Small assembly and inspection shops need a robot arm that can stand on a bench-top welding table, check a workpiece by touch in front of it, then swing round and work at a second station behind. The product is a six-axis articulated robot arm with a contact probe, which touches surfaces side-on to the tool face. The same arm must also take grippers of the buyer's choice.

It works indoors in dry, slightly dusty air, over several shifts. People work close by when it is stopped, so it must not sink when the power fails, and no axis may run past its travel. Cables must not hang outside the moving arm, where they would catch on fixtures. The drive amplifiers and the stop circuit stand in a separate cabinet, which already exists.

It is a middle-priced industrial machine: cost matters, but not ahead of accuracy and service life. Processes and suppliers are open.

| Subject | Target or limit |
|---|---|
| Yearly volume | 800 |
| Payload at the tool face | 7 kg |
| Reach, vertical axis to wrist centre | 905 mm |
| Swing about the vertical axis | at least 300° |
| Speed | first three axes 225°/s, wrist axes 340°/s, at least |
| Repeatability | 0.05 mm |
| Side force at the probe's tip | 50 N |
| Mass with probe | at most 60 kg |
| Base, without cable plugs | within 340 x 250 mm |
| Table interface | four M10 screws on a 160 mm square |
| Tool interface | ISO 9409-1-31.5-4-M5 |
| Supply | 200 V motor phases, 24 V and 5 V dc, air at 3.9 bar |
| Services for the tool | three double-acting air circuits, eight free signal lines |
| Protection | IP40 |

---

**1. What the outstretched arm asks**

The links are 445 and 430 mm long, with offsets of 30 mm at the shoulder and 20 mm at the elbow. Reach is 30 + 445 + √(430² + 20²) = 905 mm. The tool face lies 80 mm further on.

The worst holding case is J2 with the arm level:
- Payload, its centre 100 mm beyond the tool face: 7 x 9.81 x 1.055 m = 72 N m.
- The arm beyond J2, estimated at 26 kg with its centre 0.4 m out: 102 N m.
- Total: 174 N m, against a reducer rated at 178 and 459 peak.

At J5, rated at 16.2 N m, about 0.7 goes to the wrist itself. A payload centred on the J6 axis can then lie 15.5 / (7 x 9.81) - 0.08 m = about 145 mm beyond the tool face. At J6, rated at 6.9 N m, it can lie 6.9 / (7 x 9.81) = 100 mm off the axis.

**2. Gears without backlash**

A planetary gear with 3 arcminutes of backlash would let the wrist move 905 x 0.00087 = 0.8 mm when the load reverses. That rules it out against 0.05 mm. All six axes get closed, greased strain wave units with their own output bearings.

The ratios bring every motor to about 5,000 rpm at full speed:

| Axis | Motor | Total ratio | Rated / peak, N m | Speed |
|---|---|---|---|---|
| J1 | 750 W | 100 | 137 / 333 | 285°/s |
| J2 | 750 W | 120 | 178 / 459 | 252°/s |
| J3 | 400 W | 101 | 87 / 204 | 303°/s |
| J4 | 150 W | 80 | 25 / 56 | 379°/s |
| J5 | 100 W | 81 | 16.2 / 37 | 379°/s |
| J6 | 80 W | 50 | 6.9 / 18 | 606°/s |

J2's motor must hold 174 / 120 = 1.45 N m, and needs about 2.1 N m to lift at 70% efficiency. A 750 W motor rated at 3,000 rpm gives 2.4 N m. Lifting at 5,000 rpm takes 1.1 kW, so it can do that only in short bursts.

**3. Motors that leave room for the cables**

A J1 motor under its reducer would fit in height, but it would fill the bore that the harness needs. It stands 75 mm behind the axis instead, toward the base's rear box, and drives a hollow reducer by belt. J3 and J4 also have belts and hollow reducers. J3's motor sits 199 mm down the upper arm, which also takes load off J2.

J2's 108 mm motor lies on its axis, straight into the reducer. Its rear end passes through a hollow trunnion in a 100 x 125 mm bearing. J5's motor lies across the fork's root and drives by belt.

J6 has about 80 mm behind its reducer, and even the 100 W housed motor is 86 mm long. So a frameless 38 mm motor, thin brake and encoder are built into the wrist.

**4. A harness that bends where it can't twist**

Run straight through J1's 0.22 m tube, the harness would twist 170 / 0.22 = 770° a metre. About 180° is usual for such a bundle. It therefore lies still in the tube, leaves by a window and takes the travel in a slack 410 mm coil. J3 has the same arrangement with 565 mm.

J4 has no room for a coil round its axis, so its 500 mm run twists. A travel of ±270° would twist it by 270 / 0.5 = 540° a metre, over the 360° or so that thin robot cables usually allow. J4 therefore turns ±170°, which gives 170 / 0.5 = 340° a metre. That is still close to the limit, and the forearm harness is a wear part.

A hub board shares the encoder supplies and brake lines among J2 to J6. J5 and J6 get their data pair from the motor before them. Three valves in the neck mean that only two air hoses climb the arm.

**5. Castings for the links**

A solid block for the upper arm, about 600 x 200 x 170 mm, would weigh 55 kg. Die casting can't form its closed hollows with plain steel slides, and 800 a year carries its tools poorly. So the six links are sand cast in A356 with cores, then milled at their seats.

Walls step down from about 9 mm in the base to 5 mm in the elbow housing. At the upper arm's waist, a box of about 126 x 120 mm with 6 mm walls, J2's peak torque gives 459,000 x 63 / 6.7 million = 4 MPa. Pouring and stiffness set the wall, not strength.

**6. Joints that come apart and go back true**

A pilot centres each link on its reducer. At J2, twelve M5 screws on a 72 mm circle hold by friction: 12 x 7.3 kN x 0.15 x 36 mm = 473 N m, only 3% over the 459 peak, and the friction is assumed. Two dowels back them up, but the joint is to be tested for slip, and needs a friction shim if it creeps. Their noses are relieved along the radius, so the hole distances in link and reducer need not agree exactly.

J2, J3 and J5 carry a second bearing opposite the reducer. J2's pilot and bearing seat are bored in one set-up.

**7. Stops and brakes**

Every motor has a spring-applied brake. Every axis has hard stops 1° to 2.5° past its software limits.

J1's lug meets a soft 14 mm steel pin, 122 mm from the axis. Peak torque gives 333 / 0.122 = 2.7 kN, and with a 19 mm lever the pin sees about 190 MPa, so it survives. In a crash it bends into its socket's bell mouth and is replaced. J2 and J3 stop on nylon pads, which also crush and are replaced. At peak torque J2's lug sees about 30 MPa, and the holes of J3's and J5's pins about 100 and 115, all below the castings' yield.

With software limits only, J4 and J6 would run on if control failed. So a 6 mm pin in the fork's root meets a steel key in the neck's end, and two 3 mm pins meet inside the nose. They keep both axes to ±170°, which costs some freedom in turning the tool. J4's peak torque gives 56 / 0.045 = 1.2 kN, and up to about 125 MPa at the edge of the key's slot, where hardened A356 yields at about 165. J6's gives 18 / 0.0206 = 0.87 kN at the inner end of the nose's pin, 1.9 mm out of its hole, which bends this hardened pin with about 620 MPa. Neither stop has a pad, so a run into it at full speed is to be tested.

**8. The probe**

The blade's tip lies 113 mm from the J6 axis, so 50 N asks 5.7 N m of J6. At J5 the lever is at most 208 mm, or 10.4 N m. The stem's weakest section, the 7 mm pin in the blade, sees 50 x 49 / 33 = 74 MPa; 6061-T6 yields at about 275. The bracket is a printed resin lattice, its bars meant for 100 N, twice the demand, with driver holes through its head to reach the flange screws.

**Making**

- Six links: sand cast A356, hardened (T6), milled, painted.
- Eight covers from seven moulds: ABS, held by screws in sunk seats.
- Motor plates, connector panel, clip plates: laser-cut steel, tapped where needed, zinc plated. Slots tension the belts.
- Neck hatch: painted aluminium sheet.
- Trunnions, shafts, pilot rings: turned C45, blackened.
- Guide tubes: turned acetal, smooth against the harness.
- Tool flange: turned stainless steel. Nose ring, bearing shield and probe stem: turned 6061.
- Probe blade: sawn from extruded 6061 bar.
- Bought: reducers, housed motors, J6 motor parts, belts, pulleys, bearings, seals, sockets, valves.

**Assembly and service**

1. Fit J1's stop, reducer, motor and belt to the base, then the shoulder and its guide tube.
2. Lower the upper arm between the cheeks and bolt J2's output. Slide in motor and trunnion from the right; they come out the same way.
3. Fit the elbow with its J3 and J4 reducers and J4's stop key, then J3's shaft, motor and belt.
4. Press J4's stop pin into the fork, then bolt on the fork through its crotch.
5. Build the wrist on the bench, slide it in, then fit J5's shaft, motor and belt.
6. Draw in the harnesses, clip them and check their slack at both ends of every range.
7. Close the covers, mount the probe and store the encoder zeros.

**Check against the brief**

- Volume, 800: processes suit it; cost not costed.
- Payload, 7 kg: to be tested. With its centre 100 mm beyond the tool face, holding takes 174 of J2's rated 178 N m, and the arm's own share is an estimate. In motion J2 needs an estimated 258 N m, over its rating but under its peak, so the duty cycle is to be tested too.
- Reach: met, 905 mm.
- Swing: met, 340°.
- Speed: met by rating; lowest 252°/s at J2 and 379°/s in the wrist. With the full load outstretched, J2 can lift at 252°/s only in short bursts.
- Repeatability: to be tested.
- Service life over several shifts: not shown. The hours of reducers, bearings and belts are to be worked out from the duty cycle's mean torque and speed, J2's reducer first.
- Probe force: met by the drives and stem; bracket to be tested.
- Mass: met, 51.3 kg.
- Base: met, 301 x 220 mm.
- Table and tool interfaces: met, four 12 mm holes for M10 on a 160 mm square, and four M5 threads on a 31.5 mm circle.
- Supply: met; panel sockets and two air inlets.
- Tool services: met; six switched air outlets and ten lines.
- Cables inside the moving arm: met for the arm's own harness. Missed for a gripper's air tubes and cable, which run outside from the neck to the tool. Before release they need an inside way, or the buyer's consent to a sleeve outside, close along the forearm but with slack at the last three joints that can still catch. The inside way takes a wider J4 bore, a hollow J6 drive, a larger wrist and a stronger J2, as even 0.5 kg more at the wrist adds 0.5 x 9.81 x 0.875 = 4.3 N m to J2's 174 of 178. The model doesn't yet have this inside way.
- Holding without power: brakes on all axes, to be tested.
- Travel limits: met at the drives' peak torque, with hard stops on all six axes. J4's and J6's have no pads, so a run into them at full speed is to be tested. Its energy is to be worked out first, and pads added if the pins or the key's slot can't take it.
- IP40: covers, seals and plugs close the openings; to be tested.

Trade-offs accepted, save the last, which is open:
- Motors and reducers are made to order.
- J6's stator is bonded in, so it can't be swapped alone.
- J1's coil bends tightly if its length is 5 mm short or 10 mm long, so it is checked at full travel.
- The leads across J5 twist by up to 120° in about 80 mm and bend on a radius of only 5.5 to 8 mm. The twist is 120 / 0.08 = 1,500° a metre, four times the usual 360°. Before release they need about 0.33 m to twist in, or a slack coil, and wider bends; the model has none of these yet. They are wear parts too. Like the forearm harness they carry 200 V and protective earth, so before release a flex test at full travel must set when both are changed, well before a core or its insulation fails. The J6 motor's leads end in its bonded stator, so the wrist body is changed with them.

design.py (build123d, millimetres) builds the pieces and their assembly, and ends with product, the parts list, where each made piece names the folder of its shop programs. Its other words: bodies: what moves as one, the first standing still; joins: how the copies of a body hold; order: each copy with the way it comes from, and how far; show: about six seconds of the product at work; stands: false if it is held, hung or bolted down; mounted: what a wall, door or bench holds; yearly: how many are made in a year; spec: the ratings, loads, sizes and flows of such a product; tools: tool points with their payload; harnesses: wires and cables with their ends, holds and runs, cut to length. Part 1 of 5:

FILE: design.py
"""Six-axis industrial robot arm, 7 kg payload, 905 mm reach, with a probe on a lattice bracket.

Each link is drawn in its own frame, as if the arm stood straight up: x forward, y to the robot's left, z along the link.
The base has the product's frame, with its connectors toward +x.
"""
import math
from bisect import bisect
from collections import namedtuple
from functools import cache
from itertools import accumulate

from build123d import *


# ---- Axes
J2_X, J2_Z, UPPER_ARM, J4_X, FOREARM, FLANGE_Z = 30, 395, 445, -20, 430, 80
POSE = {"J1": 38.6, "J2": 46.3, "J3": 126.7, "J4": 46, "J5": -86, "J6": 5}
TRAVEL = {"J1": (-170, 170), "J2": (-100, 135), "J3": (-136, 153), "J4": (-170, 170), "J5": (-120, 120), "J6": (-170, 170)}
OVERTRAVEL = 1  # degrees from the software limit to the hard stop
CENTRE, J2_SPOT, J3_SPOT, J4_SPOT = (0, 0), (J2_X, J2_Z), (0, UPPER_ARM), (J4_X, 0)

# ---- General
STOCK = 6  # most metal that a casting carries over a machined face
PARTING_DRAFT = 0.02  # slope of a casting's walls where they leave the parting at y = 0
LEAD_IN = 0.5  # chamfer of bores and spigots
PLAY, FLOAT = 0.03, 0.3  # taken off the diameter of a pilot, and of one that finds its place from a bearing
GLUE_GAP = 0.06  # on the diameter of a bonded seat
SEAM = 0.4  # gap round a cover
COVER_WALL, COVER_DRAFT, COVER_SEAT, GATE_RELIEF = 2.6, 2, 3, 0.3
PITCH = {2: 0.4, 3: 0.5, 4: 0.7, 5: 0.8, 6: 1, 8: 1.25, 12: 1}  # M12 is the fine thread of a socket
CLEARANCE = {2: 2.4, 3: 3.4, 4: 4.5, 5: 5.5, 6: 6.6}
HEAD_D = {2: 3.8, 3: 5.5, 4: 7, 5: 8.5, 6: 10}  # ISO 4762
SOCKET = {2: 1.5, 3: 2.5, 4: 3, 5: 4, 6: 5}
WASHER = {4: (4.3, 9, 0.8), 5: (5.3, 10, 1)}  # ISO 7089
LARGE_WASHER = (4.3, 12, 1)  # ISO 7093
LOCK_WASHER = {3: (3.2, 6, 0.8), 4: (4.3, 8, 1)}  # DIN 6798 A, drawn as a plain ring of its tightened height
KEY = {8: (3, 1.2), 14: (5, 2), 19: (6, 2.5)}  # DIN 6885 keys, in the sizes of servo motors' shafts: width, height over the shaft

DOWEL_L = {3: 8, 4: 10, 5: 16}
DOWEL_ROOM = 1.5  # depth of a dowel's hole in an output, beyond one diameter
DIAMOND_LAND, DIAMOND_FLANK = 0.25, 30  # a diamond dowel's nose: the lands' width as a share of the diameter, the flanks' angle
PULL_THREAD = {3: 2, 4: 2, 5: 3, 8: 5, 12: 6, 14: 6}  # in the end of a pin, by its diameter
HOME_PIN, HOME_NOTCH = 4, (6, 8, 2)  # a setting pin or a gauge block across a joint finds its zero again; notch: width, length, depth
SET_SCREW = {5: (4, 6), 3: (3, 4)}  # by the pulley's pitch: thread, length
BEND_K = 0.38
MOUNT_REACH, MOUNT_H = 11, 5  # tie mounts
POST_REACH, POST_H, POST_TIE_H = 9.5, 12, 8.5  # a right-angle tie mount holds the wrist's leads along the J5 axis
TRUNK_CLIP, FOREARM_CLIP = 12, 6  # rubber-lined P-clips, by the bundle that they hold
CLIP_FORM = {TRUNK_CLIP: (13.5, 5.9, 289), FOREARM_CLIP: (11.5, 4, 275)}  # from the bundle to the screw, the liner's straight part and its arc
CLIP_W, CLIP_T, CLIP_LINER, CLIP_RIM, CLIP_GRIP = 12, 0.8, 1.5, 1.2, 1.8
TRUNK_D, TIE_HOLE, SPOOL_WINDOW = 11.5, 5, (22, -8, 20)  # the trunk leaves a guide tube by a window: width, and its ends from the tie

Stop = namedtuple("Stop", "d length radius turn depth pad play")  # the lug's length lies along the groove; play: beside it and under its tip
J2_STOP, J3_STOP, J5_STOP = Stop(12, 36, 69.5, 270, 13, 30, 4), Stop(12, 30, 57, -50, 10, 12, 1), Stop(8, 20, 31, 90, 9, 8, 1)
J2_LUG_TIP, J2_LUG_DRAFT, J2_LUG_R, J2_LUG_NOTCH = -52.5, 2, 3, 44  # y, degrees, corners and root; the notch in the groove's lip that lets the arm down over it
J2_HOME, J3_HOME, J5_HOME = (J2_STOP.radius, 300, 90), (70, 270, 0), (J5_STOP.radius, 270, 0)  # radius and angle of the setting pin in the cheek, the joint's angle at which it enters
J2_HOME_LAND, J2_HOME_BOSS = -79, (24, 4)  # y of the pin's land in the cheek; diameter and height of the boss that keeps its hole in the drum blind
HOME_PLUG = (6, 1, HOME_PIN + 0.1, 4)  # closes the pin's hole in a cheek: diameter and height of the head, and of the shank

# ---- Strain wave units: the flange seats on z = 0, the output face looks up. Sizes are estimates for units built to the robot maker's order
Reducer = namedtuple("Reducer", "od flange pcd n m body depth out_z out_d out_pcd out_n out_m bore shaft in_d in_pcd in_m in_z")
J1_UNIT = Reducer(147, 11, 132, 12, 5, 115, 32.5, 25, 97, 72, 12, 5, 36, 44, 54, 45, 4, -39.5)
J2_UNIT = J1_UNIT._replace(depth=24, bore=19, in_d=0, in_m=0, in_z=-19)
J3_UNIT = Reducer(115, 9, 102, 12, 4, 90, 27.5, 21, 76, 57, 12, 4, 29, 35, 42, 35.5, 3, -33.5)
J4_UNIT = Reducer(95, 8, 84, 12, 3, 74, 25.5, 19, 62, 46, 8, 4, 21, 26, 34, 27.5, 3, -31.5)
J5_UNIT = Reducer(76, 5, 68, 8, 3, 58, 6, 9.5, 50, 43, 8, 3, 12, 27, 0, 17, 3, -7.5)
J6_UNIT = Reducer(61, 6, 55, 8, 3, 47, 7, 22, 36, 13.5, 6, 3, 6, 14, 0, 0, 0, -13)
J5_REAR, J5_TAIL_BOSS, J5_TAIL_Z = (45, 9), 16, -7  # J5's closed rear: diameter, depth; the boss in it and its bearing for the input shaft's tail
J3_PILOT, J5_PILOT = (48, 3), (35, 2.5)  # diameter and depth of the recess in an output that slides in sideways; a ring through the cheek centres it
J6_DOWELS = (4, 27)  # diameter, circle
OUTPUT_PROUD, OUTPUT_PILOT = 4, 3  # the output stands out of its housing, and into the next link
O_RING_CORD, O_RING_Z = 1.5, 4

# ---- Servo motors with brake and encoder: the face lies on z = 0, the shaft points up. Usual 40, 60 and 80 flanges; short bodies and shafts to the robot maker's order
Motor = namedtuple("Motor", "frame corner pilot pcd n m flange stator brake encoder shaft shaft_l")
MOTOR_750 = Motor(80, 102, 70, 90, 4, 5, 8, 60, 32, 16, 19, 33)
MOTOR_400 = Motor(60, 78, 50, 70, 4, 4, 6, 70, 32, 16, 14, 18)
MOTOR_150 = Motor(40, 53, 30, 46, 2, 3, 5, 66, 30, 16, 8, 24)
MOTOR_100 = MOTOR_150._replace(stator=48, brake=25, encoder=13, shaft_l=13)
BRAKE_SHARE, ENCODER_D = 0.8, {80: 44, 60: 44, 40: 31}
MOTOR_PLUGS = {"power": ("Micro-Fit 2x2", (7.2, 7.2)), "signal": ("JST PA 8", (5.6, 18.3))}  # both latch

# ---- Belt stages
Stage = namedtuple("Stage", "pitch width teeth n1 n2 pulley_w rim take_up")  # only the motor's pulley has flanges, so the belt slides onto the other
J1_STAGE, J3_STAGE = Stage(5, 15, 70, 40, 40, 20, 1.5, 5), Stage(5, 9, 110, 30, 30, 13, 1.5, 4)
J4_STAGE, J5_STAGE = Stage(3, 9, 57, 25, 40, 13, 1.5, 3), Stage(3, 6, 97, 24, 24, 9, 1, 2.4)
BELT_FORM = {5: (1.17, 0.57, [(0.58, 1.94), (1.07, 1.61), (1.44, 0.97), (1.6, 0)]),  # HTD: back, land, half a tooth
             3: (0.8, 0.38, [(0.35, 1.15), (0.65, 0.94), (0.88, 0.55), (1, 0)])}
GROOVE_FORM = {5: (2.16, 3.25), 3: (1.28, 2)}  # depth, width
J1_CENTRES, J3_CENTRES, J4_CENTRES, J5_CENTRES = 75, 200, 36.04, 109.5
J3_MOTOR_X, J4_MOTOR_TURN, J5_MOTOR_X = -20, math.radians(-47), -22
KEY_L = {8: 8, 14: 12}  # by the shaft
J1_MOTOR_SPOT = (J1_CENTRES, 0)
J3_MOTOR_SPOT = (J3_MOTOR_X, UPPER_ARM - math.sqrt(J3_CENTRES ** 2 - J3_MOTOR_X ** 2))
J4_MOTOR_SPOT = (J4_X + J4_CENTRES * math.cos(J4_MOTOR_TURN), J4_CENTRES * math.sin(J4_MOTOR_TURN))
J5_MOTOR_SPOT = (J5_MOTOR_X, -math.sqrt(J5_CENTRES ** 2 - J5_MOTOR_X ** 2))

# ---- Ball bearings and lip seals: bore, outside, width
J2_BEARING, J3_BEARING, J5_BEARING, J6_BEARING = (100, 125, 13), (60, 78, 10), (30, 42, 7), (8, 16, 5)
J5_INPUT_BEARING, J5_TAIL_BEARING = (25, 32, 4), (5, 11, 5)
J1_SEAL, J6_SEAL, J6_SHAFT_SEAL = (J1_UNIT.od, 165, 8), (40, 47, 4), (10, 17, 3)
Wave = namedtuple("Wave", "bore outside t waves free newtons")  # wave washers; their force is that at the fitted height
WAVE_WASHER_H = 1
WAVES = {"J3": Wave(60.8, 64.8, 0.4, 4, 4, 22), "J5": Wave(30.8, 33.8, 0.4, 4, 2, 41), "J5 tail": Wave(9, 10.8, 0.12, 3, 1.5, 4), "J6": Wave(13.3, 15.8, 0.2, 3, 1.7, 12)}
TIGHT, J6_TIGHT, SLIDING = 0.02, 0.008, 0.01  # on the diameter, at bearing rings and dowels
J2_TRUNNION_SIZES, J3_TRUNNION_SIZES, J5_TRUNNION_SIZES = (106, 106, 80), (88, 65, 50), (47, 34, 23)  # flange, pilot, bore

# ---- Base. Outlines are corners (u, v, radius).
BASE_H, BASE_WALL, DECK_Z, FLOOR_Z = 197, 8, 181, 15
BASE_CONE = [(94.5, -STOCK), (105, 112), (110.3, BASE_H + STOCK)]
FOOT_TOP, FOOT_FLARE = (98.3, 34), [(106, 23), (145, 14)]
FOOT, FOOT_R, FOOT_BOLTS, FOOT_HOLE, FOOT_SEAT_Z, FOOT_POCKET = 200, 16, 160, 12, 14, (60, 68)
FOOT_BOSS, FOOT_DOWEL, FOOT_DOWELS = (24, 38), 6, [(0, -80), (0, 80)]  # diameter and height of the metal behind a bolt seat; pin holes that locate the robot
FOOT_THREADS = [(-25, 7), (25, 7)]
PANEL_X, PANEL_T, BOX_HALF, BOX_R = 156, 3, 65, 14
BOX_ROOF = [(40, 196), (110, 196), (PANEL_X + STOCK, 189)]  # x, height of the ridge
BOX_CROWN, BOX_BLEND = 8, 6
PANEL_OUTLINE = [(-61, 4, 6), (61, 4, 6), (61, 180, 12), (-61, 180, 12)]
PANEL_OPENING = [(-49, 12, 6), (49, 12, 6), (49, 171, 4), (-49, 171, 4)]
BOTTOM_OPENING = [(-60, -55, 12), (122, -55, 12), (122, 55, 12), (-60, 55, 12)]
BOTTOM_OUTLINE = [(-74, -60, 12), (136, -60, 12), (136, 60, 12), (-74, 60, 12)]
BOTTOM_Z, BOTTOM_T = 5, 2
STOP_X, STOP_PIN, STOP_SLEEVE, STOP_FLANGE = 122, (14, 45), (19, 13), (35, 5)  # diameter, length
STOP_SOCKET, STOP_MOUTH, STOP_BOSS = (32, 30), (28, 12), 46  # the pin's steel socket, the bell mouth that it bends into, the metal round the socket
MOTOR_SOCKET, SIGNAL_SOCKET = (0, 79), (-31, 33)
MOTOR_SOCKET_D, SIGNAL_SOCKET_D, MOTOR_SOCKET_L, SIGNAL_SOCKET_L, SOCKET_BACK, SOCKET_FLANGE = 52, 32, 32, 25, 9, 3
AIR_INLETS, AIR_INLET_L, AIR_INLET_BACK, EARTH_STUD = [(-40, 113), (40, 113)], 32, 12, (40, 22)
STANDOFF_L, J1_PLATE_T = 35, 5
J1_PLATE_Z = BASE_H - J1_UNIT.depth - STANDOFF_L - J1_PLATE_T
J1_PLATE_OUTLINE = [(-38, -52, 10), (117, -52, 10), (117, 50, 10), (-38, 50, 10),
                    (-38, 20, 5), (25, 20, 18), (25, -20, 18), (-38, -20, 5)]  # forked, to come off the harness and to slacken the belt
J1_PULLEY_Z = BASE_H + J1_UNIT.in_z - J1_STAGE.pulley_w
MOTOR_PINS, SIGNAL_PINS, USER_PINS = (1, 8, 16), (1, 6, 12, 18), (3, 9)  # contacts on each ring
BOARD_T, BOARD_MARGIN, BOARD_HOLE = 1.6, 4.5, 3.2
BATTERY_BOARD, BATTERY_BOARD_Z, BOARD_STANDOFF = (94, 48), 143, 8
CELL_ROWS, HOLDER_PEG = (-14.4, 3.3), (2.6, 23.2, 6)  # Keystone 2460 holders for AA cells; peg: diameter, x, y

# ---- Shoulder
SHOULDER_Z, SHOULDER_WALL = BASE_H + 1, 7
SHOULDER_ROWS = [(SHOULDER_Z - STOCK, -109.7, 109.7, 109.7, 0), (245, -112, 113, 112.5, 0), (290, -105, 113, 114.5, 0.2),
                 (330, -86, 113.5, 116, 0.56), (368, -63, 114.5, 117, 0.92), (J2_Z, -55, 115, 117.5, 1)]  # z, back, front, half width, share of the cheek's form
CHEEK_FORM = (0.2, 0.085, 14)  # crown of rim and face, tightness of the crease between them
CHEEK_INSIDE = [(74, 285), (66, 345), (66, 510)]  # y, z
HUMP_R, HUMP_FILLET = 176, 9
CAP_D, CAP_Z, CAP_OPENING = 108, 270, 88
CAP_SCREW_TURNS = (-50, 0, 50)  # of opposite pairs; the drill's nut passes the J2 stop lug
J1_FACE_Z = BASE_H + J1_UNIT.out_z
HUB_Z = J1_FACE_Z + 12
J1_TUBE, J1_COLLAR = (28, 33), (58, 3)  # bore and outside; diameter and height
J1_TUBE_END, J1_TIE_Z = 18, 54
LUG_W, LUG_BLEND, LUG_PROFILE = 16, 3, [(104, SHOULDER_Z - STOCK), (STOP_X + 2, SHOULDER_Z - STOCK), (STOP_X + 2, 219), (110, 235), (104, 235)]
SIDE_SEAT, SIDE_SEAT_Y = [(-13, 230), (13, 230)], 108.5
FRONT_SEAT, FRONT_SEAT_TURN = [(0, 230), (0, 246)], -126
SEAT_W = 20
J2_FACE_Y, J2_HEAD_Y, J2_PILOT, J2_CENTRE_HOLE = 64, 76, 2, 62
LEFT_CHEEK_Y, RIGHT_CHEEK_Y = 96, -94
LEFT_CHEEK_COVER = [(-110, 376, 12), (-42, 341, 60), (80, 341, 60), (140, 376, 12), (140, 500, 12), (-110, 500, 12)]
RIGHT_CHEEK_COVER = [(-110, 256, 12), (140, 256, 12), (140, 500, 12), (-110, 500, 12)]
LEFT_CHEEK_OPENING = 90
RIGHT_CHEEK_OPENING = [(-38, 264, 10), (52, 264, 10), (76, 385, 10), (-36, 385, 10)]
J2_BEARING_Y = -66

# ---- Upper arm
ARM_WALL, DRUM_R, BARREL_R = 6, 85, 76.5
DRUM_RING_R, DRUM_HALF = 81, 62.5
INGATE_ARC, INGATE_SKIM, INGATE_FLOOR = 30, 0.5, -20  # the drum's end is skimmed where the ingates were: half angle, depth, y
ARM_FRONT = [(69, 60), (54, 95), (42, 140), (41, 200), (46, 250), (53, 300), (64, 366)]
ARM_BACK = [(-78, 380), (-81, 300), (-84, 220), (-85, 140), (-85, 60)]
ARM_WIDTH = [(-160, 57, 57), (60, 57, 57), (115, 60, 60), (165, 73, 73), (210, 97, 97), (258, 111, 110), (330, 114, 112), (445, 112, 104), (600, 102, 88)]  # place along the flare, left, right
FLARE_SLANT, RIM_CROWN, FACE_CROWN, ARM_BOW, ARM_CREASE = 0.42, 9, 0.28, 18, 7
ARM_GAP_HALF, SCOOP_FILLET = 62, 30
CROSS_RIB = (24, (19, 195))  # diameter, spot; it ties the cheeks' roots together and feeds the lower one in the mould
SCOOP = [(56, 120, 0), (23, 240, 500), (6, 335, 25), (-110, 204, 0), (-110, 545, 0), (110, 545, 0), (110, 120, 0)]
LEFT_ARM_Y, RIGHT_ARM_Y, ARM_SEAT_Y = 84, -76, 70
LEFT_ARM_COVER = [(-115, 314, 12), (0, 253, 300), (110, 207, 12), (110, 550, 12), (-115, 550, 12)]
RIGHT_ARM_COVER = [(-115, 340, 12), (-64, 198, 25), (20, 186, 25), (110, 250, 12), (110, 550, 12), (-115, 550, 12)]  # longer, over the J3 belt
LEFT_ARM_OPENING = [(-60, 290, 8), (26, 249, 8), (57, 440, 50), (40, 500, 45), (-56, 500, 52)]
RIGHT_ARM_OPENING = [(-57, 208, 11), (30, 208, 11), (32, 300, 60), (55, 440, 50), (40, 498, 45), (-56, 498, 52), (-63, 290, 100)]
J2_SEAT_Y, J2_TRUNNION_Y, J2_TRUNNION_END, J2_TRUNNION_PCD = J2_FACE_Y - J2_UNIT.out_z, -56, J2_BEARING_Y - J2_BEARING[2] - 0.1, 92
J2_MOTOR_WINDOW, HARNESS_WAY = (82, 13), (18, 52.5, 46.5)  # side, corner radius; the harness's way past the motor: width, reach in the arm and in the trunnion
CLIP_PLATE_T, CLIP_PLATE_POST = 3, 12
J2_CLIP_PLATE = [(-52, 16, 5), (-21, 12, 3), (-13, 21, 3), (-20, 50, 5)]
J3_FACE_Y, J3_PLATE_T, J3_PULLEY_Y = -60, 4, -75
J3_RING = (40, 66, 2)  # the pilot ring's bore, its flange and the flange's thickness
J3_TUBE, J3_COLLAR = (42, J3_TRUNNION_SIZES[2]), (63.5, 3)  # bore and outside; diameter and height
J3_TUBE_END, J3_TUBE_WEB, J3_TIE_Y, J3_SKIRT_BORE = -10, (2.5, 5), 25, 45.5
J3_PLATE_RIB_Y = -60  # inner face of the rib that feeds the motor plate's lowest boss from the cross rib in the mould
J3_PLATE_OUTLINE = [(-53, 214, 7), (28, 214, 7), (28, 295, 7), (-58, 295, 7)]
HUB_BOARD, HUB_BOARD_SPOT, HUB_BOARD_Y = (70, 72), (-6, 350), 72

# ---- Elbow housing
ELBOW_WALL, BARREL_HALF, BARREL_CROWN = 5, 59.5, 3
NECK_END, NECK_UNDER, NECK_R = 286, 33, 4
NECK_ROWS = [(0, 55.5, 50, 57), (50, 56, 44, 56.5), (150, 55.5, 39, 55.5), (NECK_END + STOCK, 53.5, 35, 54.5)]  # z, ridge and eaves over the J4 axis, half width
PADS = [(50, 70, -77.5), (215, 50, -76.5)]  # z, hole spacing, x of the face
PAD_W, NECK_SEAM = 18, (105, 1, 0.5)  # seam: z, width, depth
J3_SEAT_Y, J4_SEAT_Z, BULKHEAD_Z = J3_FACE_Y + J3_UNIT.out_z, 272, 247
HATCH_OUTLINE = [(-47, 76, 10), (47, 76, 10), (47, 270, 10), (-47, 270, 10)]
HATCH_OPENING = [(-37, 82, 8), (37, 82, 8), (37, 244, 3), (-37, 244, 3)]
HATCH_T, J4_BRACKET_T, J4_MOTOR_Z, J4_PULLEY_Z = 2, 3, 215, 225.5
J4_FOOT, J4_BRACKET_CORNER = (-35, -5, 260), (-16, -46.5)  # the bracket's foot: from y, to y, to z; its far corner
J4_TUBE, J4_COLLAR_D, J4_TUBE_LIP = (15, 19), 33, (37, 2)  # the lip is shut in between the reducer and the fork
J4_STOP_KEY, J4_STOP_TURN = (40, 62, 6), 55  # its ends from the J4 axis, its width and height; its angle, between two screw heads
J4_STOP_PIN = (6, 14, 45, 3.5)  # diameter, length, distance from the J4 axis, height over the fork's root; it passes over the screw heads
J4_STOP_Z = J4_SEAT_Z + J4_UNIT.flange + 0.3  # the key lies clear of the reducer's flange, and the fork shuts it in
VALVE_BLOCK, VALVE_SPOT = (32, 76, 30), (18, 176)
VALVE_OUTLETS = [(x, y) for x in (-6, 6) for y in (-18, -6, 6)] + [(-6, 18)]
OUTLET_THREAD, OUTLET_D, OUTLET_H, OUTLET_L, OUTLET_TURN = (5, 5), 8, 7, 13, 55  # push-in elbows for 4 mm tube, turned outward from the way to the wrist
VALVE_PLUG, VALVE_PLUG_Z = ("JST PA 7", (5.6, 16.3)), -22
USER_SOCKET, USER_SOCKET_M, USER_SOCKET_BACK = (22, 229), 12, 8  # M12 x 1, IEC 61076-2-101
USER_SOCKET_H, USER_SOCKET_L = 12, 20  # it is angled, so that its plug lies across the hatch, clear of the elbow's fold
RAIL_X = -58
RAIL_OUTLINE = [(-5, 36, 4), (17, 36, 4), (17, 152, 4), (27, 152, 4), (27, 172, 4), (-5, 172, 4)]  # carries the forearm's harness far back from J4

# ---- Forearm fork
FORK_ROOT, FORK_HALF, FORK_ROOT_HALF, FORK_TIP_R, FORK_CROWN, FORK_WALL = NECK_END + 1 - FOREARM, 52, 50.5, 45.5, 2.5, 5
FORK_GAP = [(-41.5, 70, 0), (-41.5, -79, 10), (41.5, -79, 10), (41.5, 70, 0)]
CHEEK_RING = (108, 42)  # diameter and y of the sunk faces beside the wrist
CROTCH_Z, PLUG_D = FORK_GAP[1][1], 56
FORK_COVER_H, FORK_COVER_WALL, FORK_COVER_R = 7, 2, 3.5
TRAY_Y = 46.5
TRAY = [(-45.5, -128.5, 4), (45.5, -128.5, 4), (44.5, -80, 30), (29, 33, 32), (-29, 33, 32), (-44.5, -80, 30)]
CABLE_TRAY = [(x, 24.5, 24) if z > 0 else (x, z, r) for x, z, r in TRAY]  # shorter, to leave a full wall for the stop pin
J4_FACE_Z = J4_SEAT_Z + J4_UNIT.out_z - FOREARM
J4_HEAD_Z = J4_FACE_Z + 6
J5_FACE_Y, J5_PLATE_Y, J5_PLATE_T, J5_PULLEY_Y = 41, 43, 3, 47.3
J5_PLATE_OUTLINE = [(-42, -127.5, 3), (22, -127.5, 3), (22, -87, 3), (-42, -87, 3)]
J5_MOTOR_WINDOW = [(-44, -129.5, 5), (0, -129.5, 5), (0, -85, 5), (-44, -85, 5)]
J5_RETAINER = (30, 50, 1)  # bore, outside, thickness
ROOT_CLIP_LAND = (31, (16, -109.5))  # diameter, spot

# ---- Wrist
WRIST_R, WRIST_HALF, NOSE_D, NOSE_END, NOSE_ROOT_D, NOSE_CONE_Z = 42, 40, 65, 74, 72, 64
J5_SEAT_Y, J6_SEAT_Z = J5_FACE_Y - J5_UNIT.out_z, 44
NOSE_FLAT = (31.5, 65)  # y, and z where it starts; the gauge that finds the zero of J6 lies on it
J6_STOP_PIN, J6_STOP_TIPS, J6_STOP_Z = (3, 12), (20.3, 22.2), 68  # diameter, length; how far from the J6 axis the nose's pin and the flange's pin end
J6_STATOR, J6_STATOR_Z = (22, 38, 24), 0  # bore, outside, length
J6_ROTOR, J6_BEARING_Z, J6_FRONT_Z, J6_SHAFT_END, J6_HUB = (16, 21.2, 20), -8, 26, 6, J6_SHAFT_SEAL[0]
J6_SHIELD, J6_SHIELD_Z = (46, 40, 12, 4.5), J6_FRONT_Z + J6_BEARING[2] + WAVE_WASHER_H  # flange, pilot, bore, the flange's thickness
J6_SHIELD_CLOSURE = 0.02  # by which the shield's bearing seat shrinks as it is pressed in
J6_BRAKE, J6_ENCODER, J6_BRAKE_Z, J6_SPIGOT = (33, 13), (33, 8), -11, (22, 1)  # the spigot centres the encoder on the brake
WRIST_CAP_Z, WRIST_CAP = -29, [(-50, -20.5, 6), (50, -20.5, 6), (50, 20.5, 6), (-50, 20.5, 6)]
FLAT, HUB_WEB = 0.5, 2  # depth of the flats on the J6 shaft; the closed end of a hub, which a screw draws against the shaft
TOOL_SPIGOT, TOOL_RECESS, TOOL_PCD, TOOL_PIN = 40, 20, 31.5, 5  # ISO 9409-1-31.5-4-M5

# ---- Tool
TOOL_PLATE, TOOL_CHAMFER, TOOL_PLATE_Z = 66, 9.5, (NOSE_END + 0.5, 86)
TOOL_PIN_SLOT = (TOOL_PIN + 1, TOOL_PIN + 0.2, 4.8)  # along the radius, across it, deep; the spigot centres the bracket and the pin only clocks it
LATTICE = [(86, 25.5), (97, 24.5), (125, 22.2), (152, 20)]  # z, half side
STRUT, BRACE, DRIVER_HOLE = 5, 3, 9.5
HEAD_X, HEAD_HALF, HEAD_Z, HEAD_CAP_T = (-27, 25), 24, (152, 183), 4
HEAD_WINDOW, HEAD_LUGS, HEAD_LUG_Z = (-2, 18, 157, 177), [(17, -44), (-22, -38)], 167  # lugs: y, x of the tip
HEAD_NOTCH, HEAD_SEAM = (-9, 2, 166, 173), (-22, 1)  # seams run on from the window's edges: x of their end, width and depth
HEAD_HOLE, LUG_HOLE = (6, -24), (2.5, -40)  # diameter, x
PEG_L, PEG_WALL, PEG_SLIT, PEG_BARB = 11, 1, 1.5, 0.4  # the cap's split pegs: length to the barb, and how far it catches
PROBE_Z, PROBE_SHANK, PROBE_NECK, PROBE_COLLAR, PROBE_RIBS = 175, (10, 40), (16, 10), (22, 26), 6
BLADE, BLADE_R, BLADE_X, BLADE_PIN = (20, 10, 49), 2, 64, (7, 14)


def ring(pcd, n, centre=CENTRE, start=None):
    """Spots on a bolt circle, half a step off the first axis unless start says otherwise."""
    turns = [math.radians((180 / n if start is None else start) + 360 * k / n) for k in range(n)]
    return tuple((centre[0] + pcd / 2 * math.cos(t), centre[1] + pcd / 2 * math.sin(t)) for t in turns)


def grid(across, along, centre=CENTRE):
    return tuple((centre[0] + a * across / 2, centre[1] + b * along / 2) for a, b in ((-1, -1), (1, -1), (1, 1), (-1, 1)))


def board_holes(size, centre=CENTRE):
    return grid(size[0] - 2 * BOARD_MARGIN, size[1] - 2 * BOARD_MARGIN, centre)


def stop_spot(stop, centre=CENTRE):
    return ring(2 * stop.radius, 1, centre, stop.turn)[0]


def stop_top(stop, face):
    """How far a stop pin's outer end lies from the middle of the arm."""
    return face - stop.depth + stop.play + stop.length


def home_spots(home, centre=None):
    """The setting pin's place in the cheek round centre, or in the moving link."""
    radius, turn, joint_angle = home
    return ring(2 * radius, 1, centre or CENTRE, turn if centre else turn + joint_angle)


def sense(way):
    return 1 if way[0] == "+" else -1


# ---- Screwed joints. way: where the heads look; spots: across that way; head, mouth: levels of the heads' seat and of the threads' start
# Cap screws are class 12.9 and button screws 10.9. All but the earth screws and those of the ABS covers are set with medium thread locker, which no join lists
Bolts = namedtuple("Bolts", "link way spots m length head mouth kind body")
ALL_BOLTS = []


def bolts(link, way, spots, m, length, mouth, grip, kind="ISO4762", body=None):
    ALL_BOLTS.append(Bolts(link, way, tuple(spots), m, length, mouth + sense(way) * grip, mouth, kind, body or link))
    return ALL_BOLTS[-1]


def flange_bolts(link, way, unit, length, seat, centre=CENTRE):
    return bolts(link, way, ring(unit.pcd, unit.n, centre), unit.m, length, seat, unit.flange)


def output_bolts(link, way, unit, length, face, head, centre=CENTRE, kind="ISO4762"):
    return bolts(link, way, ring(unit.out_pcd, unit.out_n, centre), unit.out_m, length, face, abs(head - face), kind)


def clip_bolts(link, way, mouth, spot, length=8):
    return bolts(link, way, [spot], 5, length, mouth, CLIP_GRIP, "ISO7380")


def earth_bolts(link, way, mouth, *spots, m=4, length=8):
    return bolts(link, way, spots, m, length, mouth, LOCK_WASHER[m][2], "ISO7380")


def motor_bolts(link, way, motor, length, face, centre):
    return bolts(link, way, ring(motor.pcd, motor.n, centre, 45), motor.m, length, face, motor.flange)


J1_FLANGE = flange_bolts("base", "+Z", J1_UNIT, 20, BASE_H)
J1_INPUT = bolts("base", "-Z", ring(J1_UNIT.in_pcd, 6), 4, 25, BASE_H + J1_UNIT.in_z, J1_STAGE.pulley_w, body="J1 input")
J1_PLATE = bolts("base", "-Z", grid(50, 86), 5, 12, J1_PLATE_Z + J1_PLATE_T, J1_PLATE_T + WASHER[5][2])
J1_MOTOR = motor_bolts("base", "-Z", MOTOR_750, 14, J1_PLATE_Z, J1_MOTOR_SPOT)
BASE_CLIP = clip_bolts("base", "-Z", J1_PLATE_Z, (0, -45))
BOTTOM = bolts("base", "-Z", grid(196, 80, (31, 0)), 4, 8, BOTTOM_Z, BOTTOM_T, "ISO7380")
PANEL = bolts("base", "+X", [(y, z) for y in (-55, 55) for z in (14, 92, 170)], 4, 10, PANEL_X, PANEL_T, "ISO7380")
MOTOR_SOCKET_BOLTS = bolts("base", "+X", grid(46, 46, MOTOR_SOCKET), 3, 6, PANEL_X + PANEL_T, SOCKET_FLANGE)
SIGNAL_SOCKET_BOLTS = bolts("base", "+X", grid(29, 29, SIGNAL_SOCKET), 3, 6, PANEL_X + PANEL_T, SOCKET_FLANGE)
EARTH = bolts("base", "-X", [EARTH_STUD], 4, 25, PANEL_X, LOCK_WASHER[4][2])
PANEL_EARTH = earth_bolts("base", "-X", PANEL_X, (EARTH_STUD[0], 46), length=5)
BOARD_POSTS = bolts("base", "+X", board_holes(BATTERY_BOARD, (0, BATTERY_BOARD_Z)), 3, 6, PANEL_X, PANEL_T, "ISO7380")
BATTERY_BOLTS = bolts("base", "-X", BOARD_POSTS.spots, 3, 6, PANEL_X - BOARD_STANDOFF, BOARD_T)
J1_OUTPUT = output_bolts("shoulder", "+Z", J1_UNIT, 20, J1_FACE_Z, HUB_Z)
COLLAR = bolts("shoulder", "+Z", [(-14, 19.5), (14, -19.5)], 3, 10, HUB_Z, J1_COLLAR[1])
CAP = bolts("shoulder", "+Z", [spot for turn in CAP_SCREW_TURNS for spot in ring(97, 2, start=turn)], 3, 8, CAP_Z, COVER_SEAT)
J2_OUTPUT = output_bolts("shoulder", "+Y", J2_UNIT, 20, J2_FACE_Y, J2_HEAD_Y, J2_SPOT)
LEFT_CHEEK = bolts("shoulder", "+Y", [(J2_X, 456), (78, 369), (-40, 369)], 3, 8, LEFT_CHEEK_Y, COVER_SEAT)
RIGHT_CHEEK = bolts("shoulder", "-Y", [(77, 442), (-17, 442), (-50, 285), (75, 321)], 3, 8, RIGHT_CHEEK_Y, COVER_SEAT)
CHEEK_CLIP = clip_bolts("shoulder", "-Y", -86, (5, 298))
SHOULDER_EARTH = earth_bolts("shoulder", "-Y", CHEEK_CLIP.mouth, (28, 298))
J2_FLANGE = flange_bolts("upper arm", "+Y", J2_UNIT, 20, J2_SEAT_Y)
J2_MOTOR = motor_bolts("upper arm", "-Y", MOTOR_750, 16, J2_SEAT_Y - J2_UNIT.depth, CENTRE)
J2_SHAFT_END = bolts("upper arm", "+Y", [CENTRE], 6, 16, J2_MOTOR.mouth + MOTOR_750.shaft_l, 3, body="J2 input")
J2_TRUNNION = bolts("upper arm", "-Y", [ring(J2_TRUNNION_PCD, 1, start=flat + side)[0] for flat in (-90, 0, 90) for side in (-8, 8)], 4, 35, J2_TRUNNION_Y,
                    J2_TRUNNION_Y - J2_TRUNNION_END + LARGE_WASHER[2])  # in pairs beside the motor's flats, inside the bearing
J2_CLIP_POSTS = bolts("upper arm", "-Y", [ring(J2_TRUNNION_PCD - 2, 1, start=turn)[0] for turn in (122, 152)], 4, 8, J2_TRUNNION_END - CLIP_PLATE_POST, CLIP_PLATE_T, "ISO7380")
J2_CLIP = clip_bolts("upper arm", "-Y", J2_CLIP_POSTS.head, (-22.5, 20), length=6)
J3_OUTPUT = output_bolts("upper arm", "-Y", J3_UNIT, 16, J3_FACE_Y, -ARM_SEAT_Y, J3_SPOT)
J3_PLATE = bolts("upper arm", "-Y", [(-51, 285), (21, 285), (21, 225)], 4, 12, -ARM_SEAT_Y, J3_PLATE_T + WASHER[4][2])
J3_MOTOR = motor_bolts("upper arm", "+Y", MOTOR_400, 10, -ARM_SEAT_Y, J3_MOTOR_SPOT)
J3_TRUNNION = bolts("upper arm", "+Y", ring(77, 6, J3_SPOT), 4, 10, ARM_SEAT_Y, 3)
J3_COLLAR_BOLTS = bolts("upper arm", "+Y", ring(57, 2, J3_SPOT, -45), 3, 8, J3_TRUNNION.head, J3_COLLAR[1])
HUB_BOLTS = bolts("upper arm", "+Y", board_holes(HUB_BOARD, HUB_BOARD_SPOT), 3, 6, HUB_BOARD_Y, BOARD_T)
ARM_MOUNT = bolts("upper arm", "+Y", [(-39, 304)], 3, 6, HUB_BOARD_Y, 2, "ISO7380")
ARM_CLIP = clip_bolts("upper arm", "+Y", 74, (-32, 396))
ARM_EARTH = earth_bolts("upper arm", "+Y", ARM_CLIP.mouth, (8, 394))
LEFT_ARM = bolts("upper arm", "+Y", [(64, UPPER_ARM), (-64, UPPER_ARM), (-68, 303), (36, 256)], 3, 8, LEFT_ARM_Y, COVER_SEAT)  # the last stands 9 off its corner
RIGHT_ARM = bolts("upper arm", "-Y", [(64, UPPER_ARM), (-64, UPPER_ARM), (-69, 303), (36, 254), (-18, 201)], 3, 8, RIGHT_ARM_Y, COVER_SEAT)
J3_FLANGE = flange_bolts("elbow", "-Y", J3_UNIT, 16, J3_SEAT_Y)
J3_INPUT = bolts("elbow", "+Y", ring(J3_UNIT.in_pcd, 6, start=POSE["J3"] + 30), 3, 8, J3_SEAT_Y - J3_UNIT.in_z, 3, body="J3 input")
J4_FLANGE = flange_bolts("elbow", "+Z", J4_UNIT, 14, J4_SEAT_Z, J4_SPOT)
J4_INPUT = bolts("elbow", "-Z", ring(J4_UNIT.in_pcd, 6, J4_SPOT), 3, 20, J4_SEAT_Z + J4_UNIT.in_z, J4_SEAT_Z + J4_UNIT.in_z - J4_PULLEY_Z, body="J4 input")
J4_MOTOR = motor_bolts("elbow", "-Z", MOTOR_150, 8, J4_MOTOR_Z, J4_MOTOR_SPOT)
J4_BRACKET = bolts("elbow", "+X", [(-27, 253), (-13, 253)], 4, 10, NECK_UNDER - J4_BRACKET_T - 0.4, J4_BRACKET_T, "ISO7380")
RAIL = bolts("elbow", "+X", [(6, 100), (6, 140)], 4, 10, RAIL_X, CLIP_PLATE_T, "ISO7380")
NECK_CLIP, RAIL_CLIP = (clip_bolts("elbow", "+X", RAIL.head, spot, length=6) for spot in ((8, 164), (10, 44)))
NECK_EARTH = earth_bolts("elbow", "+X", RAIL_X, (4, 196), (-20, 98))
HATCH = bolts("elbow", "+X", [(y, z) for y in (-42, 42) for z in (92, 170, 248)], 3, 6, NECK_UNDER, HATCH_T, "ISO7380")
VALVE_BOLTS = bolts("elbow", "+X", [(VALVE_SPOT[0], VALVE_SPOT[1] + z) for z in (-31, 31)], 3, 6, NECK_UNDER, HATCH_T, "ISO7380")
J4_OUTPUT = output_bolts("fork", "+Z", J4_UNIT, 12, J4_FACE_Z, J4_HEAD_Z)
J5_OUTPUT = output_bolts("fork", "+Y", J5_UNIT, 10, J5_FACE_Y, J5_FACE_Y + J5_INPUT_BEARING[2] + J5_RETAINER[2], kind="ISO7380")
J5_INPUT = bolts("fork", "+Y", ring(J5_UNIT.in_pcd, 4), J5_UNIT.in_m, 8, J5_FACE_Y - 0.1, 2.5, body="J5 input")
J5_PLATE = bolts("fork", "+Y", [(12, -119), (12, -95)], 4, 10, J5_PLATE_Y, J5_PLATE_T + WASHER[4][2])
J5_MOTOR = motor_bolts("fork", "-Y", MOTOR_100, 8, J5_PLATE_Y, J5_MOTOR_SPOT)
J5_TRUNNION = bolts("fork", "-Y", ring(40.5, 4, start=20), 3, 6, -TRAY_Y, 2, "ISO7380")
ROOT_CLIP = clip_bolts("fork", "-Y", 36, (13, -105))
FORK_EARTH = earth_bolts("fork", "-Y", -TRAY_Y, (-26, -70), (28, -70), m=3, length=6)
FORK_MOUNT = bolts("fork", "-Y", [(6, -62)], 3, 6, -TRAY_Y, 2, "ISO7380")
FORK_COVER_SPOTS = [(-44.5, -134.5), (44.5, -134.5), (-29, 27), (29, 27)]
LEFT_FORK = bolts("fork", "+Y", FORK_COVER_SPOTS, 3, 8, FORK_HALF, COVER_SEAT)
RIGHT_FORK = bolts("fork", "-Y", FORK_COVER_SPOTS, 3, 8, -FORK_HALF, COVER_SEAT)
J5_FLANGE = flange_bolts("wrist", "+Y", J5_UNIT, 10, J5_SEAT_Y)
J6_FLANGE = bolts("wrist", "+Z", ring(J6_UNIT.pcd, J6_UNIT.n), 3, 30, J6_SEAT_Z, 24.5)
J6_BRAKE_BOLTS = bolts("wrist", "-Z", ring(45, 2, start=14), 3, 8, J6_BRAKE_Z - J6_BRAKE[1] + 2, 2)
J6_ENCODER_BOLTS = bolts("wrist", "-Z", ring(28, 3), 2, 12, J6_BRAKE_BOLTS.head, J6_ENCODER[1])
WRIST_CAP_BOLTS = bolts("wrist", "-Z", [(-23, 9), (23, -9)], 3, 8, WRIST_CAP_Z, COVER_SEAT - 1)
WRIST_MOUNT = bolts("wrist", "-Y", [(3, -MOUNT_REACH)], 3, 6, -23.5, 2, "ISO7380")
WRIST_EARTH = earth_bolts("wrist", "-Y", WRIST_MOUNT.mouth, (-14, -5), m=3, length=6)
J6_NOSE_END = bolts("wrist", "+Z", [CENTRE], 3, 10, J6_SEAT_Z - 2, HUB_WEB + 0.5, body="J6 input")  # clamps the wave generator and the front bearing
J6_TAIL_END = bolts("wrist", "-Z", [CENTRE], 3, 10, J6_ENCODER_BOLTS.head + HUB_WEB + 0.5, HUB_WEB + 0.5, body="J6 input")  # clamps the encoder's hub, the brake's and the rear bearing
J6_OUTPUT = output_bolts("flange", "+Z", J6_UNIT, 12, J6_SEAT_Z + J6_UNIT.out_z, FLANGE_Z - 7)
TOOL = bolts("flange", "+Z", ring(TOOL_PCD, 4), 5, 12, FLANGE_Z, TOOL_PLATE_Z[1] - FLANGE_Z)
PROBE = bolts("flange", "-X", [(0, PROBE_Z)], 5, 20, HEAD_X[1] - PROBE_SHANK[1], HEAD_X[1] - PROBE_SHANK[1] - HEAD_X[0])


# ---- Sketches and plain bodies. A way is "+X" to "-Z"; a level lies along it, and a spot on the other two axes.
def point(way, level, spot):
    across = list(spot)
    across.insert("XYZ".index(way[1]), level)
    return Vector(*across)


def heading(way):
    return point(way, sense(way), CENTRE)


def at(way, level, spot=CENTRE):
    """A place whose z points that way."""
    return Plane(point(way, level, spot), point(way, 0, (1, 0)), heading(way)).location


def outline(way, level, corners, grow=0):
    """A face through corners (u, v) or (u, v, radius)."""
    face = Face(Wire.make_polygon([point(way, level, c[:2]) for c in corners]))
    for corner in corners:
        if corner[2:] and corner[2]:
            face = face.fillet_2d(corner[2], [face.vertices().sort_by_distance(point(way, level, corner[:2]))[0]])
    return Face(face.outer_wire().offset_2d(grow, Kind.INTERSECTION)) if grow else face


def oblong(u0, u1, v0, v1, radius=0):
    return [(u0, v0, radius), (u1, v0, radius), (u1, v1, radius), (u0, v1, radius)]


def oval(ends, width):
    (u0, v0), (u1, v1) = ends
    return oblong(u0 - width / 2, u1 + width / 2, v0 - width / 2, v1 + width / 2, width / 2 - 0.5)


def radial_slot(near, far, width, turn, centre):
    """A slot that points away from centre."""
    c, s = math.cos(math.radians(turn)), math.sin(math.radians(turn))
    return [(centre[0] + u * c - v * s, centre[1] + u * s + v * c, r) for u, v, r in oblong(near, far, -width / 2, width / 2, width / 2 - 0.1)]


def prism(axis, start, end, corners, grow=0):
    return Solid.extrude(outline("+" + axis, start, corners, grow), heading("+" + axis) * (end - start))


def rod(axis, start, end, d, spot=CENTRE):
    return Solid.make_cylinder(d / 2, abs(end - start), Plane(at("+" + axis, min(start, end), spot)))


def spun(profile, place=Location()):
    """A body of revolution through corners (radius, height) or (radius, height, fillet)."""
    return Solid.revolve(outline("+Y", 0, profile), 360, Axis.Z).moved(place)


def cut(*bodies):
    add(list(bodies), mode=Mode.SUBTRACT)


def crown_drop(y, half, crown):
    """How far a crowned wall has fallen at y; it falls by crown at y = half."""
    return PARTING_DRAFT * abs(y) + (crown - PARTING_DRAFT * half) * (y / half) ** 2


def drafted_prism(half, corners):
    """Along y, and widest at the parting."""
    return Solid.make_loft([outline("+Y", y, corners, -PARTING_DRAFT * abs(y) - 0.001).outer_wire() for y in (-half, 0, half)], ruled=True)

def curve(rows, place):
    """The other columns of rows at that value of the first, on curves that never overshoot and end level."""
    def rate(i, c):
        return (rows[i + 1][c] - rows[i][c]) / (rows[i + 1][0] - rows[i][0]) if i < len(rows) - 1 else 0

    def slope(i, c):
        p, q = rate(max(i - 1, 0), c), rate(i, c)
        return 2 * p * q / (p + q) if p * q > 0 else 0

    k = min(max(bisect([row[0] for row in rows], place) - 1, 0), len(rows) - 2)
    h = rows[k + 1][0] - rows[k][0]
    t = (place - rows[k][0]) / h
    return [(1 - t) ** 2 * ((1 + 2 * t) * rows[k][c] + t * h * slope(k, c)) + t * t * ((3 - 2 * t) * rows[k + 1][c] + (t - 1) * h * slope(k + 1, c))
            for c in range(1, len(rows[0]))]


# ---- Machined features. Each cuts the part that is being built, and is listed in FEATURES for the machine programs.
FEATURES = []
REACH = 60  # a cutter clears this much over its floor
DRILL_POINT = 0.3  # of the diameter, at 118 degrees


def feature(kind, way, bodies, turn=0, **sizes):
    FEATURES.append(dict(kind=kind, way=way, turn=turn, **sizes))
    cut(*[body.rotate(Axis.Z, turn) if turn else body for body in bodies])


def faced(name, way, level):
    feature("face", way, [rod(way[1], level, level + sense(way) * REACH, 1200)], name=name, floor=level)


def pocket(name, way, floor, corners, grow=0, turn=0):
    feature("pocket", way, [prism(way[1], floor, floor + sense(way) * REACH, corners, grow)], turn, name=name, floor=floor, corners=corners, grow=grow)


def recess(name, way, floor, d, *spots):
    spots = spots or [CENTRE]
    feature("recess", way, [rod(way[1], floor, floor + sense(way) * REACH, d, spot) for spot in spots], name=name, floor=floor, d=d, spots=spots)


def seat(name, way, mouth, floor, d, spot=CENTRE):
    """A fitting bore with a lead-in."""
    r, depth = d / 2, abs(mouth - floor)
    body = spun([(0, -depth), (r, -depth), (r, -LEAD_IN), (r + 2 * LEAD_IN, LEAD_IN), (0, LEAD_IN)], at(way, mouth, spot))
    feature("seat", way, [body], name=name, mouth=mouth, floor=floor, d=d, spots=[spot])


def back_face(name, way, level, d, hole, spot=CENTRE):
    """A face behind a wall, cut through a hole in it."""
    feature("back face", way, [rod(way[1], level, level - sense(way) * 4, d, spot)], name=name, floor=level, d=d, hole=hole, width=4, spots=[spot])


def line_bored(name, way, mouth, floor, d, spot):
    """A pilot that is finished through the bearing seat opposite, in the same set-up."""
    feature("line bore", way, [rod(way[1], mouth + sense(way), floor, d, spot)], name=name, mouth=mouth, floor=floor, d=d, spots=[spot])


def drilled(name, way, mouth, depth, d, spots, kind="drill"):
    hole = [(0, -depth - DRILL_POINT * d), (d / 2, -depth), (d / 2, 1), (0, 1)]
    feature(kind, way, [spun(hole, at(way, mouth, spot)) for spot in spots], name=name, mouth=mouth, depth=depth, d=d, spots=spots)


def threads(name, way, mouth, depth, m, spots, turn=0):
    core, deep = m - PITCH[m], depth + 2 * PITCH[m]
    hole = [(0, -deep - DRILL_POINT * core), (core / 2, -deep), (core / 2, -depth), (m / 2, -depth), (m / 2, 1), (0, 1)]
    feature("tap", way, [spun(hole, at(way, mouth, spot)) for spot in spots], turn, name=name, mouth=mouth, depth=depth, deep=deep, d=m, spots=spots)


def tapped(name, group, through=0):
    """The threads that a group of screws goes into."""
    engaged = max(group.length - abs(group.head - group.mouth), through)
    threads(name, group.way, group.mouth, engaged + 2 * PITCH[group.m], group.m, group.spots)


def dowel_size(unit):
    return J6_DOWELS[0] if unit == J6_UNIT else unit.out_m


def dowel_spots(unit, centre=CENTRE):
    return ring(J6_DOWELS[1], 2) if unit == J6_UNIT else ring(unit.out_pcd, 2, centre, 0)


def output_holes(way, mouth, group, unit, centre=CENTRE):
    """Screw and dowel holes of a wall that is bolted to a reducer's output."""
    depth = abs(group.head - group.mouth) + 4
    drilled("output screws", way, mouth, depth, CLEARANCE[group.m], group.spots)
    drilled("dowels", way, mouth, depth, unit.out_m - TIGHT, dowel_spots(unit, centre), "ream")


def home_notch(way, skin, seam):
    """Half of it lies in each link at a seam across z."""
    width, length, depth = HOME_NOTCH
    pocket("homing notch", way, sense(way) * (skin - depth), oblong(-width / 2, width / 2, seam - length, seam + length, width / 2 - 0.1))


def stop_half_angle(stop):
    return math.degrees(stop.length / 2 / stop.radius if stop == J2_STOP else math.asin(stop.d / 2 / stop.radius))


def stop_ends(joint, stop):
    """Angles of the ends of the groove that a stop runs in, in the moving link."""
    beyond = OVERTRAVEL + stop_half_angle(stop) + math.degrees(stop.pad / stop.radius)
    return stop.turn + TRAVEL[joint][0] - beyond, stop.turn + TRAVEL[joint][1] + beyond


def stop_groove(joint, stop, way, mouth):
    floor, width = mouth - sense(way) * stop.depth, stop.d + stop.play
    start, end = stop_ends(joint, stop)
    track = [ring(2 * stop.radius, 1, start=turn)[0] for turn in (start, (start + end) / 2, end)]
    section = outline("+Z", 0, oblong(stop.radius - width / 2, stop.radius + width / 2, floor, mouth + sense(way)))
    feature("groove", way, [Solid.revolve(section, end - start, Axis.Y).rotate(Axis.Y, -end)], name="stop groove", mouth=mouth, floor=floor, d=width, spots=track)
    recess("stop pad seats", way, floor, width + 0.5, *track[::2])


# ---- Base
def rear_box(wall, start, end, bottom):
    sections = []
    for x in (start, BOX_ROOF[1][0], end):
        ridge, half = curve(BOX_ROOF, x)[0] - wall, BOX_HALF - wall
        with BuildSketch(Plane.YZ.offset(x)) as section:
            with BuildLine():
                for side in (half, -half):
                    ThreePointArc(*[(y, ridge - crown_drop(y, half, BOX_CROWN)) for y in (0, side / 2, side)])
                Polyline((half, ridge - BOX_CROWN), (half, bottom), (-half, bottom), (-half, ridge - BOX_CROWN))
            make_face()
            fillet(section.vertices().group_by(Axis.Y)[-2], BOX_R - wall)
        sections.append(section.sketch.face().outer_wire())
    return Solid.make_loft(sections)


@cache
def base_casting():
    """The outside with its machining stock, and the hollows that cores leave."""
    with BuildPart() as outside:
        with BuildSketch(Plane.XZ.rotated((0, 0, 180))):
            with BuildLine():
                ThreePointArc(*BASE_CONE)
                Polyline(BASE_CONE[-1], (0, BASE_H + STOCK), (0, -STOCK), BASE_CONE[0])
            make_face()
        revolve(axis=Axis.Z)
        box = rear_box(0, BOX_ROOF[0][0], PANEL_X + STOCK, -STOCK)
        add(box)
        fillet([edge for edge in outside.edges(Select.NEW) if edge.center().Z > 0], BOX_BLEND)
        with BuildSketch(Plane.XZ):
            with BuildLine():
                Polyline(FOOT_TOP, (0, FOOT_TOP[1]), (0, -STOCK), (FOOT_FLARE[1][0], -STOCK), *FOOT_FLARE[::-1])
                RadiusArc(FOOT_FLARE[0], FOOT_TOP, 11)
            make_face()
        flare = revolve(axis=Axis.Z, mode=Mode.PRIVATE)
        half = FOOT / 2
        foot = [(-half + 1, -half, FOOT_R), (half - 1, -half, FOOT_R), (half + 1, 0), (half - 1, half, FOOT_R), (-half + 1, half, FOOT_R), (-half - 1, 0)]
        add(flare & prism("Z", -STOCK, BASE_H, foot))
    with BuildPart() as hollow:
        low, high = FOOT_TOP[0] - BASE_WALL - 1, BASE_CONE[-1][0] - BASE_WALL - 1
        add(spun([(0, FLOOR_Z), (low, FLOOR_Z, 6), (high, BASE_H - 9, 6), (82, BASE_H - 9, 6), (74, DECK_Z, 4), (0, DECK_Z)]))
        add(rear_box(BASE_WALL, 70, PANEL_X - 12, FLOOR_Z - 3))
        rib = prism("Y", -3, 3, [(62, BASE_H), (62, DECK_Z), (88, 140), (80, 0), (115, 0), (115, BASE_H)])
        cut(*[rib.rotate(Axis.Z, turn) for turn in (75, 125, 180, 235, 285)], rod("Z", BASE_H - STOP_SOCKET[1], BASE_H, STOP_BOSS, (STOP_X, 0)))
        cut(prism("Z", PANEL_OPENING[2][1] + 1, BASE_H, oblong(STOP_X, PANEL_X, -STOP_SOCKET[0] / 2, STOP_SOCKET[0] / 2)))  # ties the stop's boss to the panel's frame
        cut(*[rod("Z", 0, FOOT_BOSS[1], FOOT_BOSS[0], spot) for spot in grid(2 * FOOT_POCKET[0], 2 * FOOT_POCKET[1])])
        add(rod("Z", DECK_Z - 5, BASE_H + REACH, J1_UNIT.body - 6))
        add(prism("Z", -REACH, FLOOR_Z + 5, BOTTOM_OPENING))
        add(prism("X", PANEL_X - 20, PANEL_X + REACH, PANEL_OPENING))
    return outside.part, [hollow.part]


def make_base():
    outside, hollows = base_casting()
    with BuildPart() as base:
        add(outside)
        cut(*hollows)
        faced("foot", "-Z", 0)
        pocket("bottom plate recess", "-Z", BOTTOM_Z, BOTTOM_OUTLINE, SEAM)
        tapped("bottom plate", BOTTOM, FLOOR_Z - BOTTOM_Z)
        drilled("foot bolts", "-Z", 0, FOOT_FLARE[0][1] + 1, FOOT_HOLE, grid(FOOT_BOLTS, FOOT_BOLTS))
        drilled("foot dowels", "-Z", 0, 9, FOOT_DOWEL, FOOT_DOWELS, "ream")
        faced("deck", "+Z", BASE_H)
        seat("J1 reducer", "+Z", BASE_H, DECK_Z - 2, J1_UNIT.body)
        tapped("J1 reducer", J1_FLANGE)
        recess("stop socket's flange", "+Z", BASE_H - STOP_FLANGE[1], STOP_FLANGE[0] + FLOAT, (STOP_X, 0))
        seat("stop socket", "+Z", BASE_H - STOP_FLANGE[1], BASE_H - STOP_SOCKET[1] - 1, STOP_SOCKET[0], (STOP_X, 0))
        faced("panel face", "+X", PANEL_X)
        tapped("panel", PANEL)
        threads("front of the foot", "-X", -FOOT / 2 - 1, 8, 5, FOOT_THREADS)
        home_notch("+Y", SHOULDER_ROWS[0][3], BASE_H)
        for way in ("-Y", "+Y"):
            for side in (-1, 1):
                pocket("foot bolt seat", way, sense(way) * FOOT_POCKET[1], oblong(side * FOOT_POCKET[0], side * 112, FOOT_SEAT_Z, FOOT_SEAT_Z + 14, 5.5))
    return base.part


# ---- Shoulder
def shoulder_edge(z, side, wall):
    """The front or back half of the shoulder's plan at z: a circle that turns into the cheeks' crowned form."""
    back, front, half, share = curve(SHOULDER_ROWS, z)
    rim_crown, face_crown, power = CHEEK_FORM
    points = []
    for k in range(25):
        t = math.pi * k / 24 + 0.13 * math.sin(math.pi * k / 6)
        s, c = abs(math.sin(t)), math.cos(t)
        full = (s ** power + abs(c) ** power) ** (-1 / power)
        u = s * (1 - share + share * full * (1 - rim_crown * (full * c) ** 2))
        v = c * (1 - share + share * full * (1 - face_crown * (full * s) ** 2))
        points.append(Vector((back + front) / 2 + side * u * ((front - back) / 2 - wall), v * (half - wall), z))
    lead = Vector(side * (points[1] - points[0]).length, 0, 0)
    return Edge.make_spline(points, [lead, -lead], parameters=list(range(25)), scale=False)


@cache
def shoulder_skin(wall=0):
    low = SHOULDER_ROWS[0][0]
    trunk = Solid.make_loft([Wire([shoulder_edge(low + (J2_Z - low) * k / 10, side, wall) for side in (1, -1)]) for k in range(11)])
    *faces, top = trunk.faces().sort_by(Axis.Z)
    crown = Face.revolve(top.edges().sort_by(Axis.X)[0], 180, Axis((J2_X, 0, J2_Z), (0, 1, 0)))
    return Solid(Shell([*faces, crown])).fix()


@cache
def shoulder_gap(wall=0):
    """The room between the cheeks, over the humped floor."""
    floor, knee, top = CHEEK_INSIDE
    side = [(floor[0] + wall, floor[1] - wall, HUMP_FILLET + wall), (knee[0] + wall, knee[1], 100), (top[0] + wall, top[1], 0)]
    hump = Axis((0, 0, floor[1] - HUMP_R), (0, 1, 0))
    return Solid.revolve(outline("+X", 0, side + [(-y, z, r) for y, z, r in side[::-1]]).rotate(hump, -45), 90, hump)


def j2_stop_lug():
    """A sector that stands on the right cheek, round the bearing's seat. It has its sizes at the drum's face."""
    sections = []
    for y in (J2_LUG_TIP, -CHEEK_INSIDE[0][0]):
        grow = (-DRUM_HALF - y) * math.tan(math.radians(J2_LUG_DRAFT))
        half = stop_half_angle(J2_STOP) + math.degrees(grow / J2_STOP.radius)
        with BuildSketch(Plane.XZ.offset(-y), mode=Mode.PRIVATE) as section:
            with BuildLine():
                inner, outer = [CenterArc(J2_SPOT, J2_STOP.radius + side * (J2_STOP.d / 2 + grow), J2_STOP.turn - half, 2 * half) for side in (-1, 1)]
                Line(inner @ 0, outer @ 0)
                Line(inner @ 1, outer @ 1)
            make_face()
            fillet(section.vertices(), J2_LUG_R + grow)
        sections.append(section.sketch.face().outer_wire())
    return Solid.make_loft(sections)
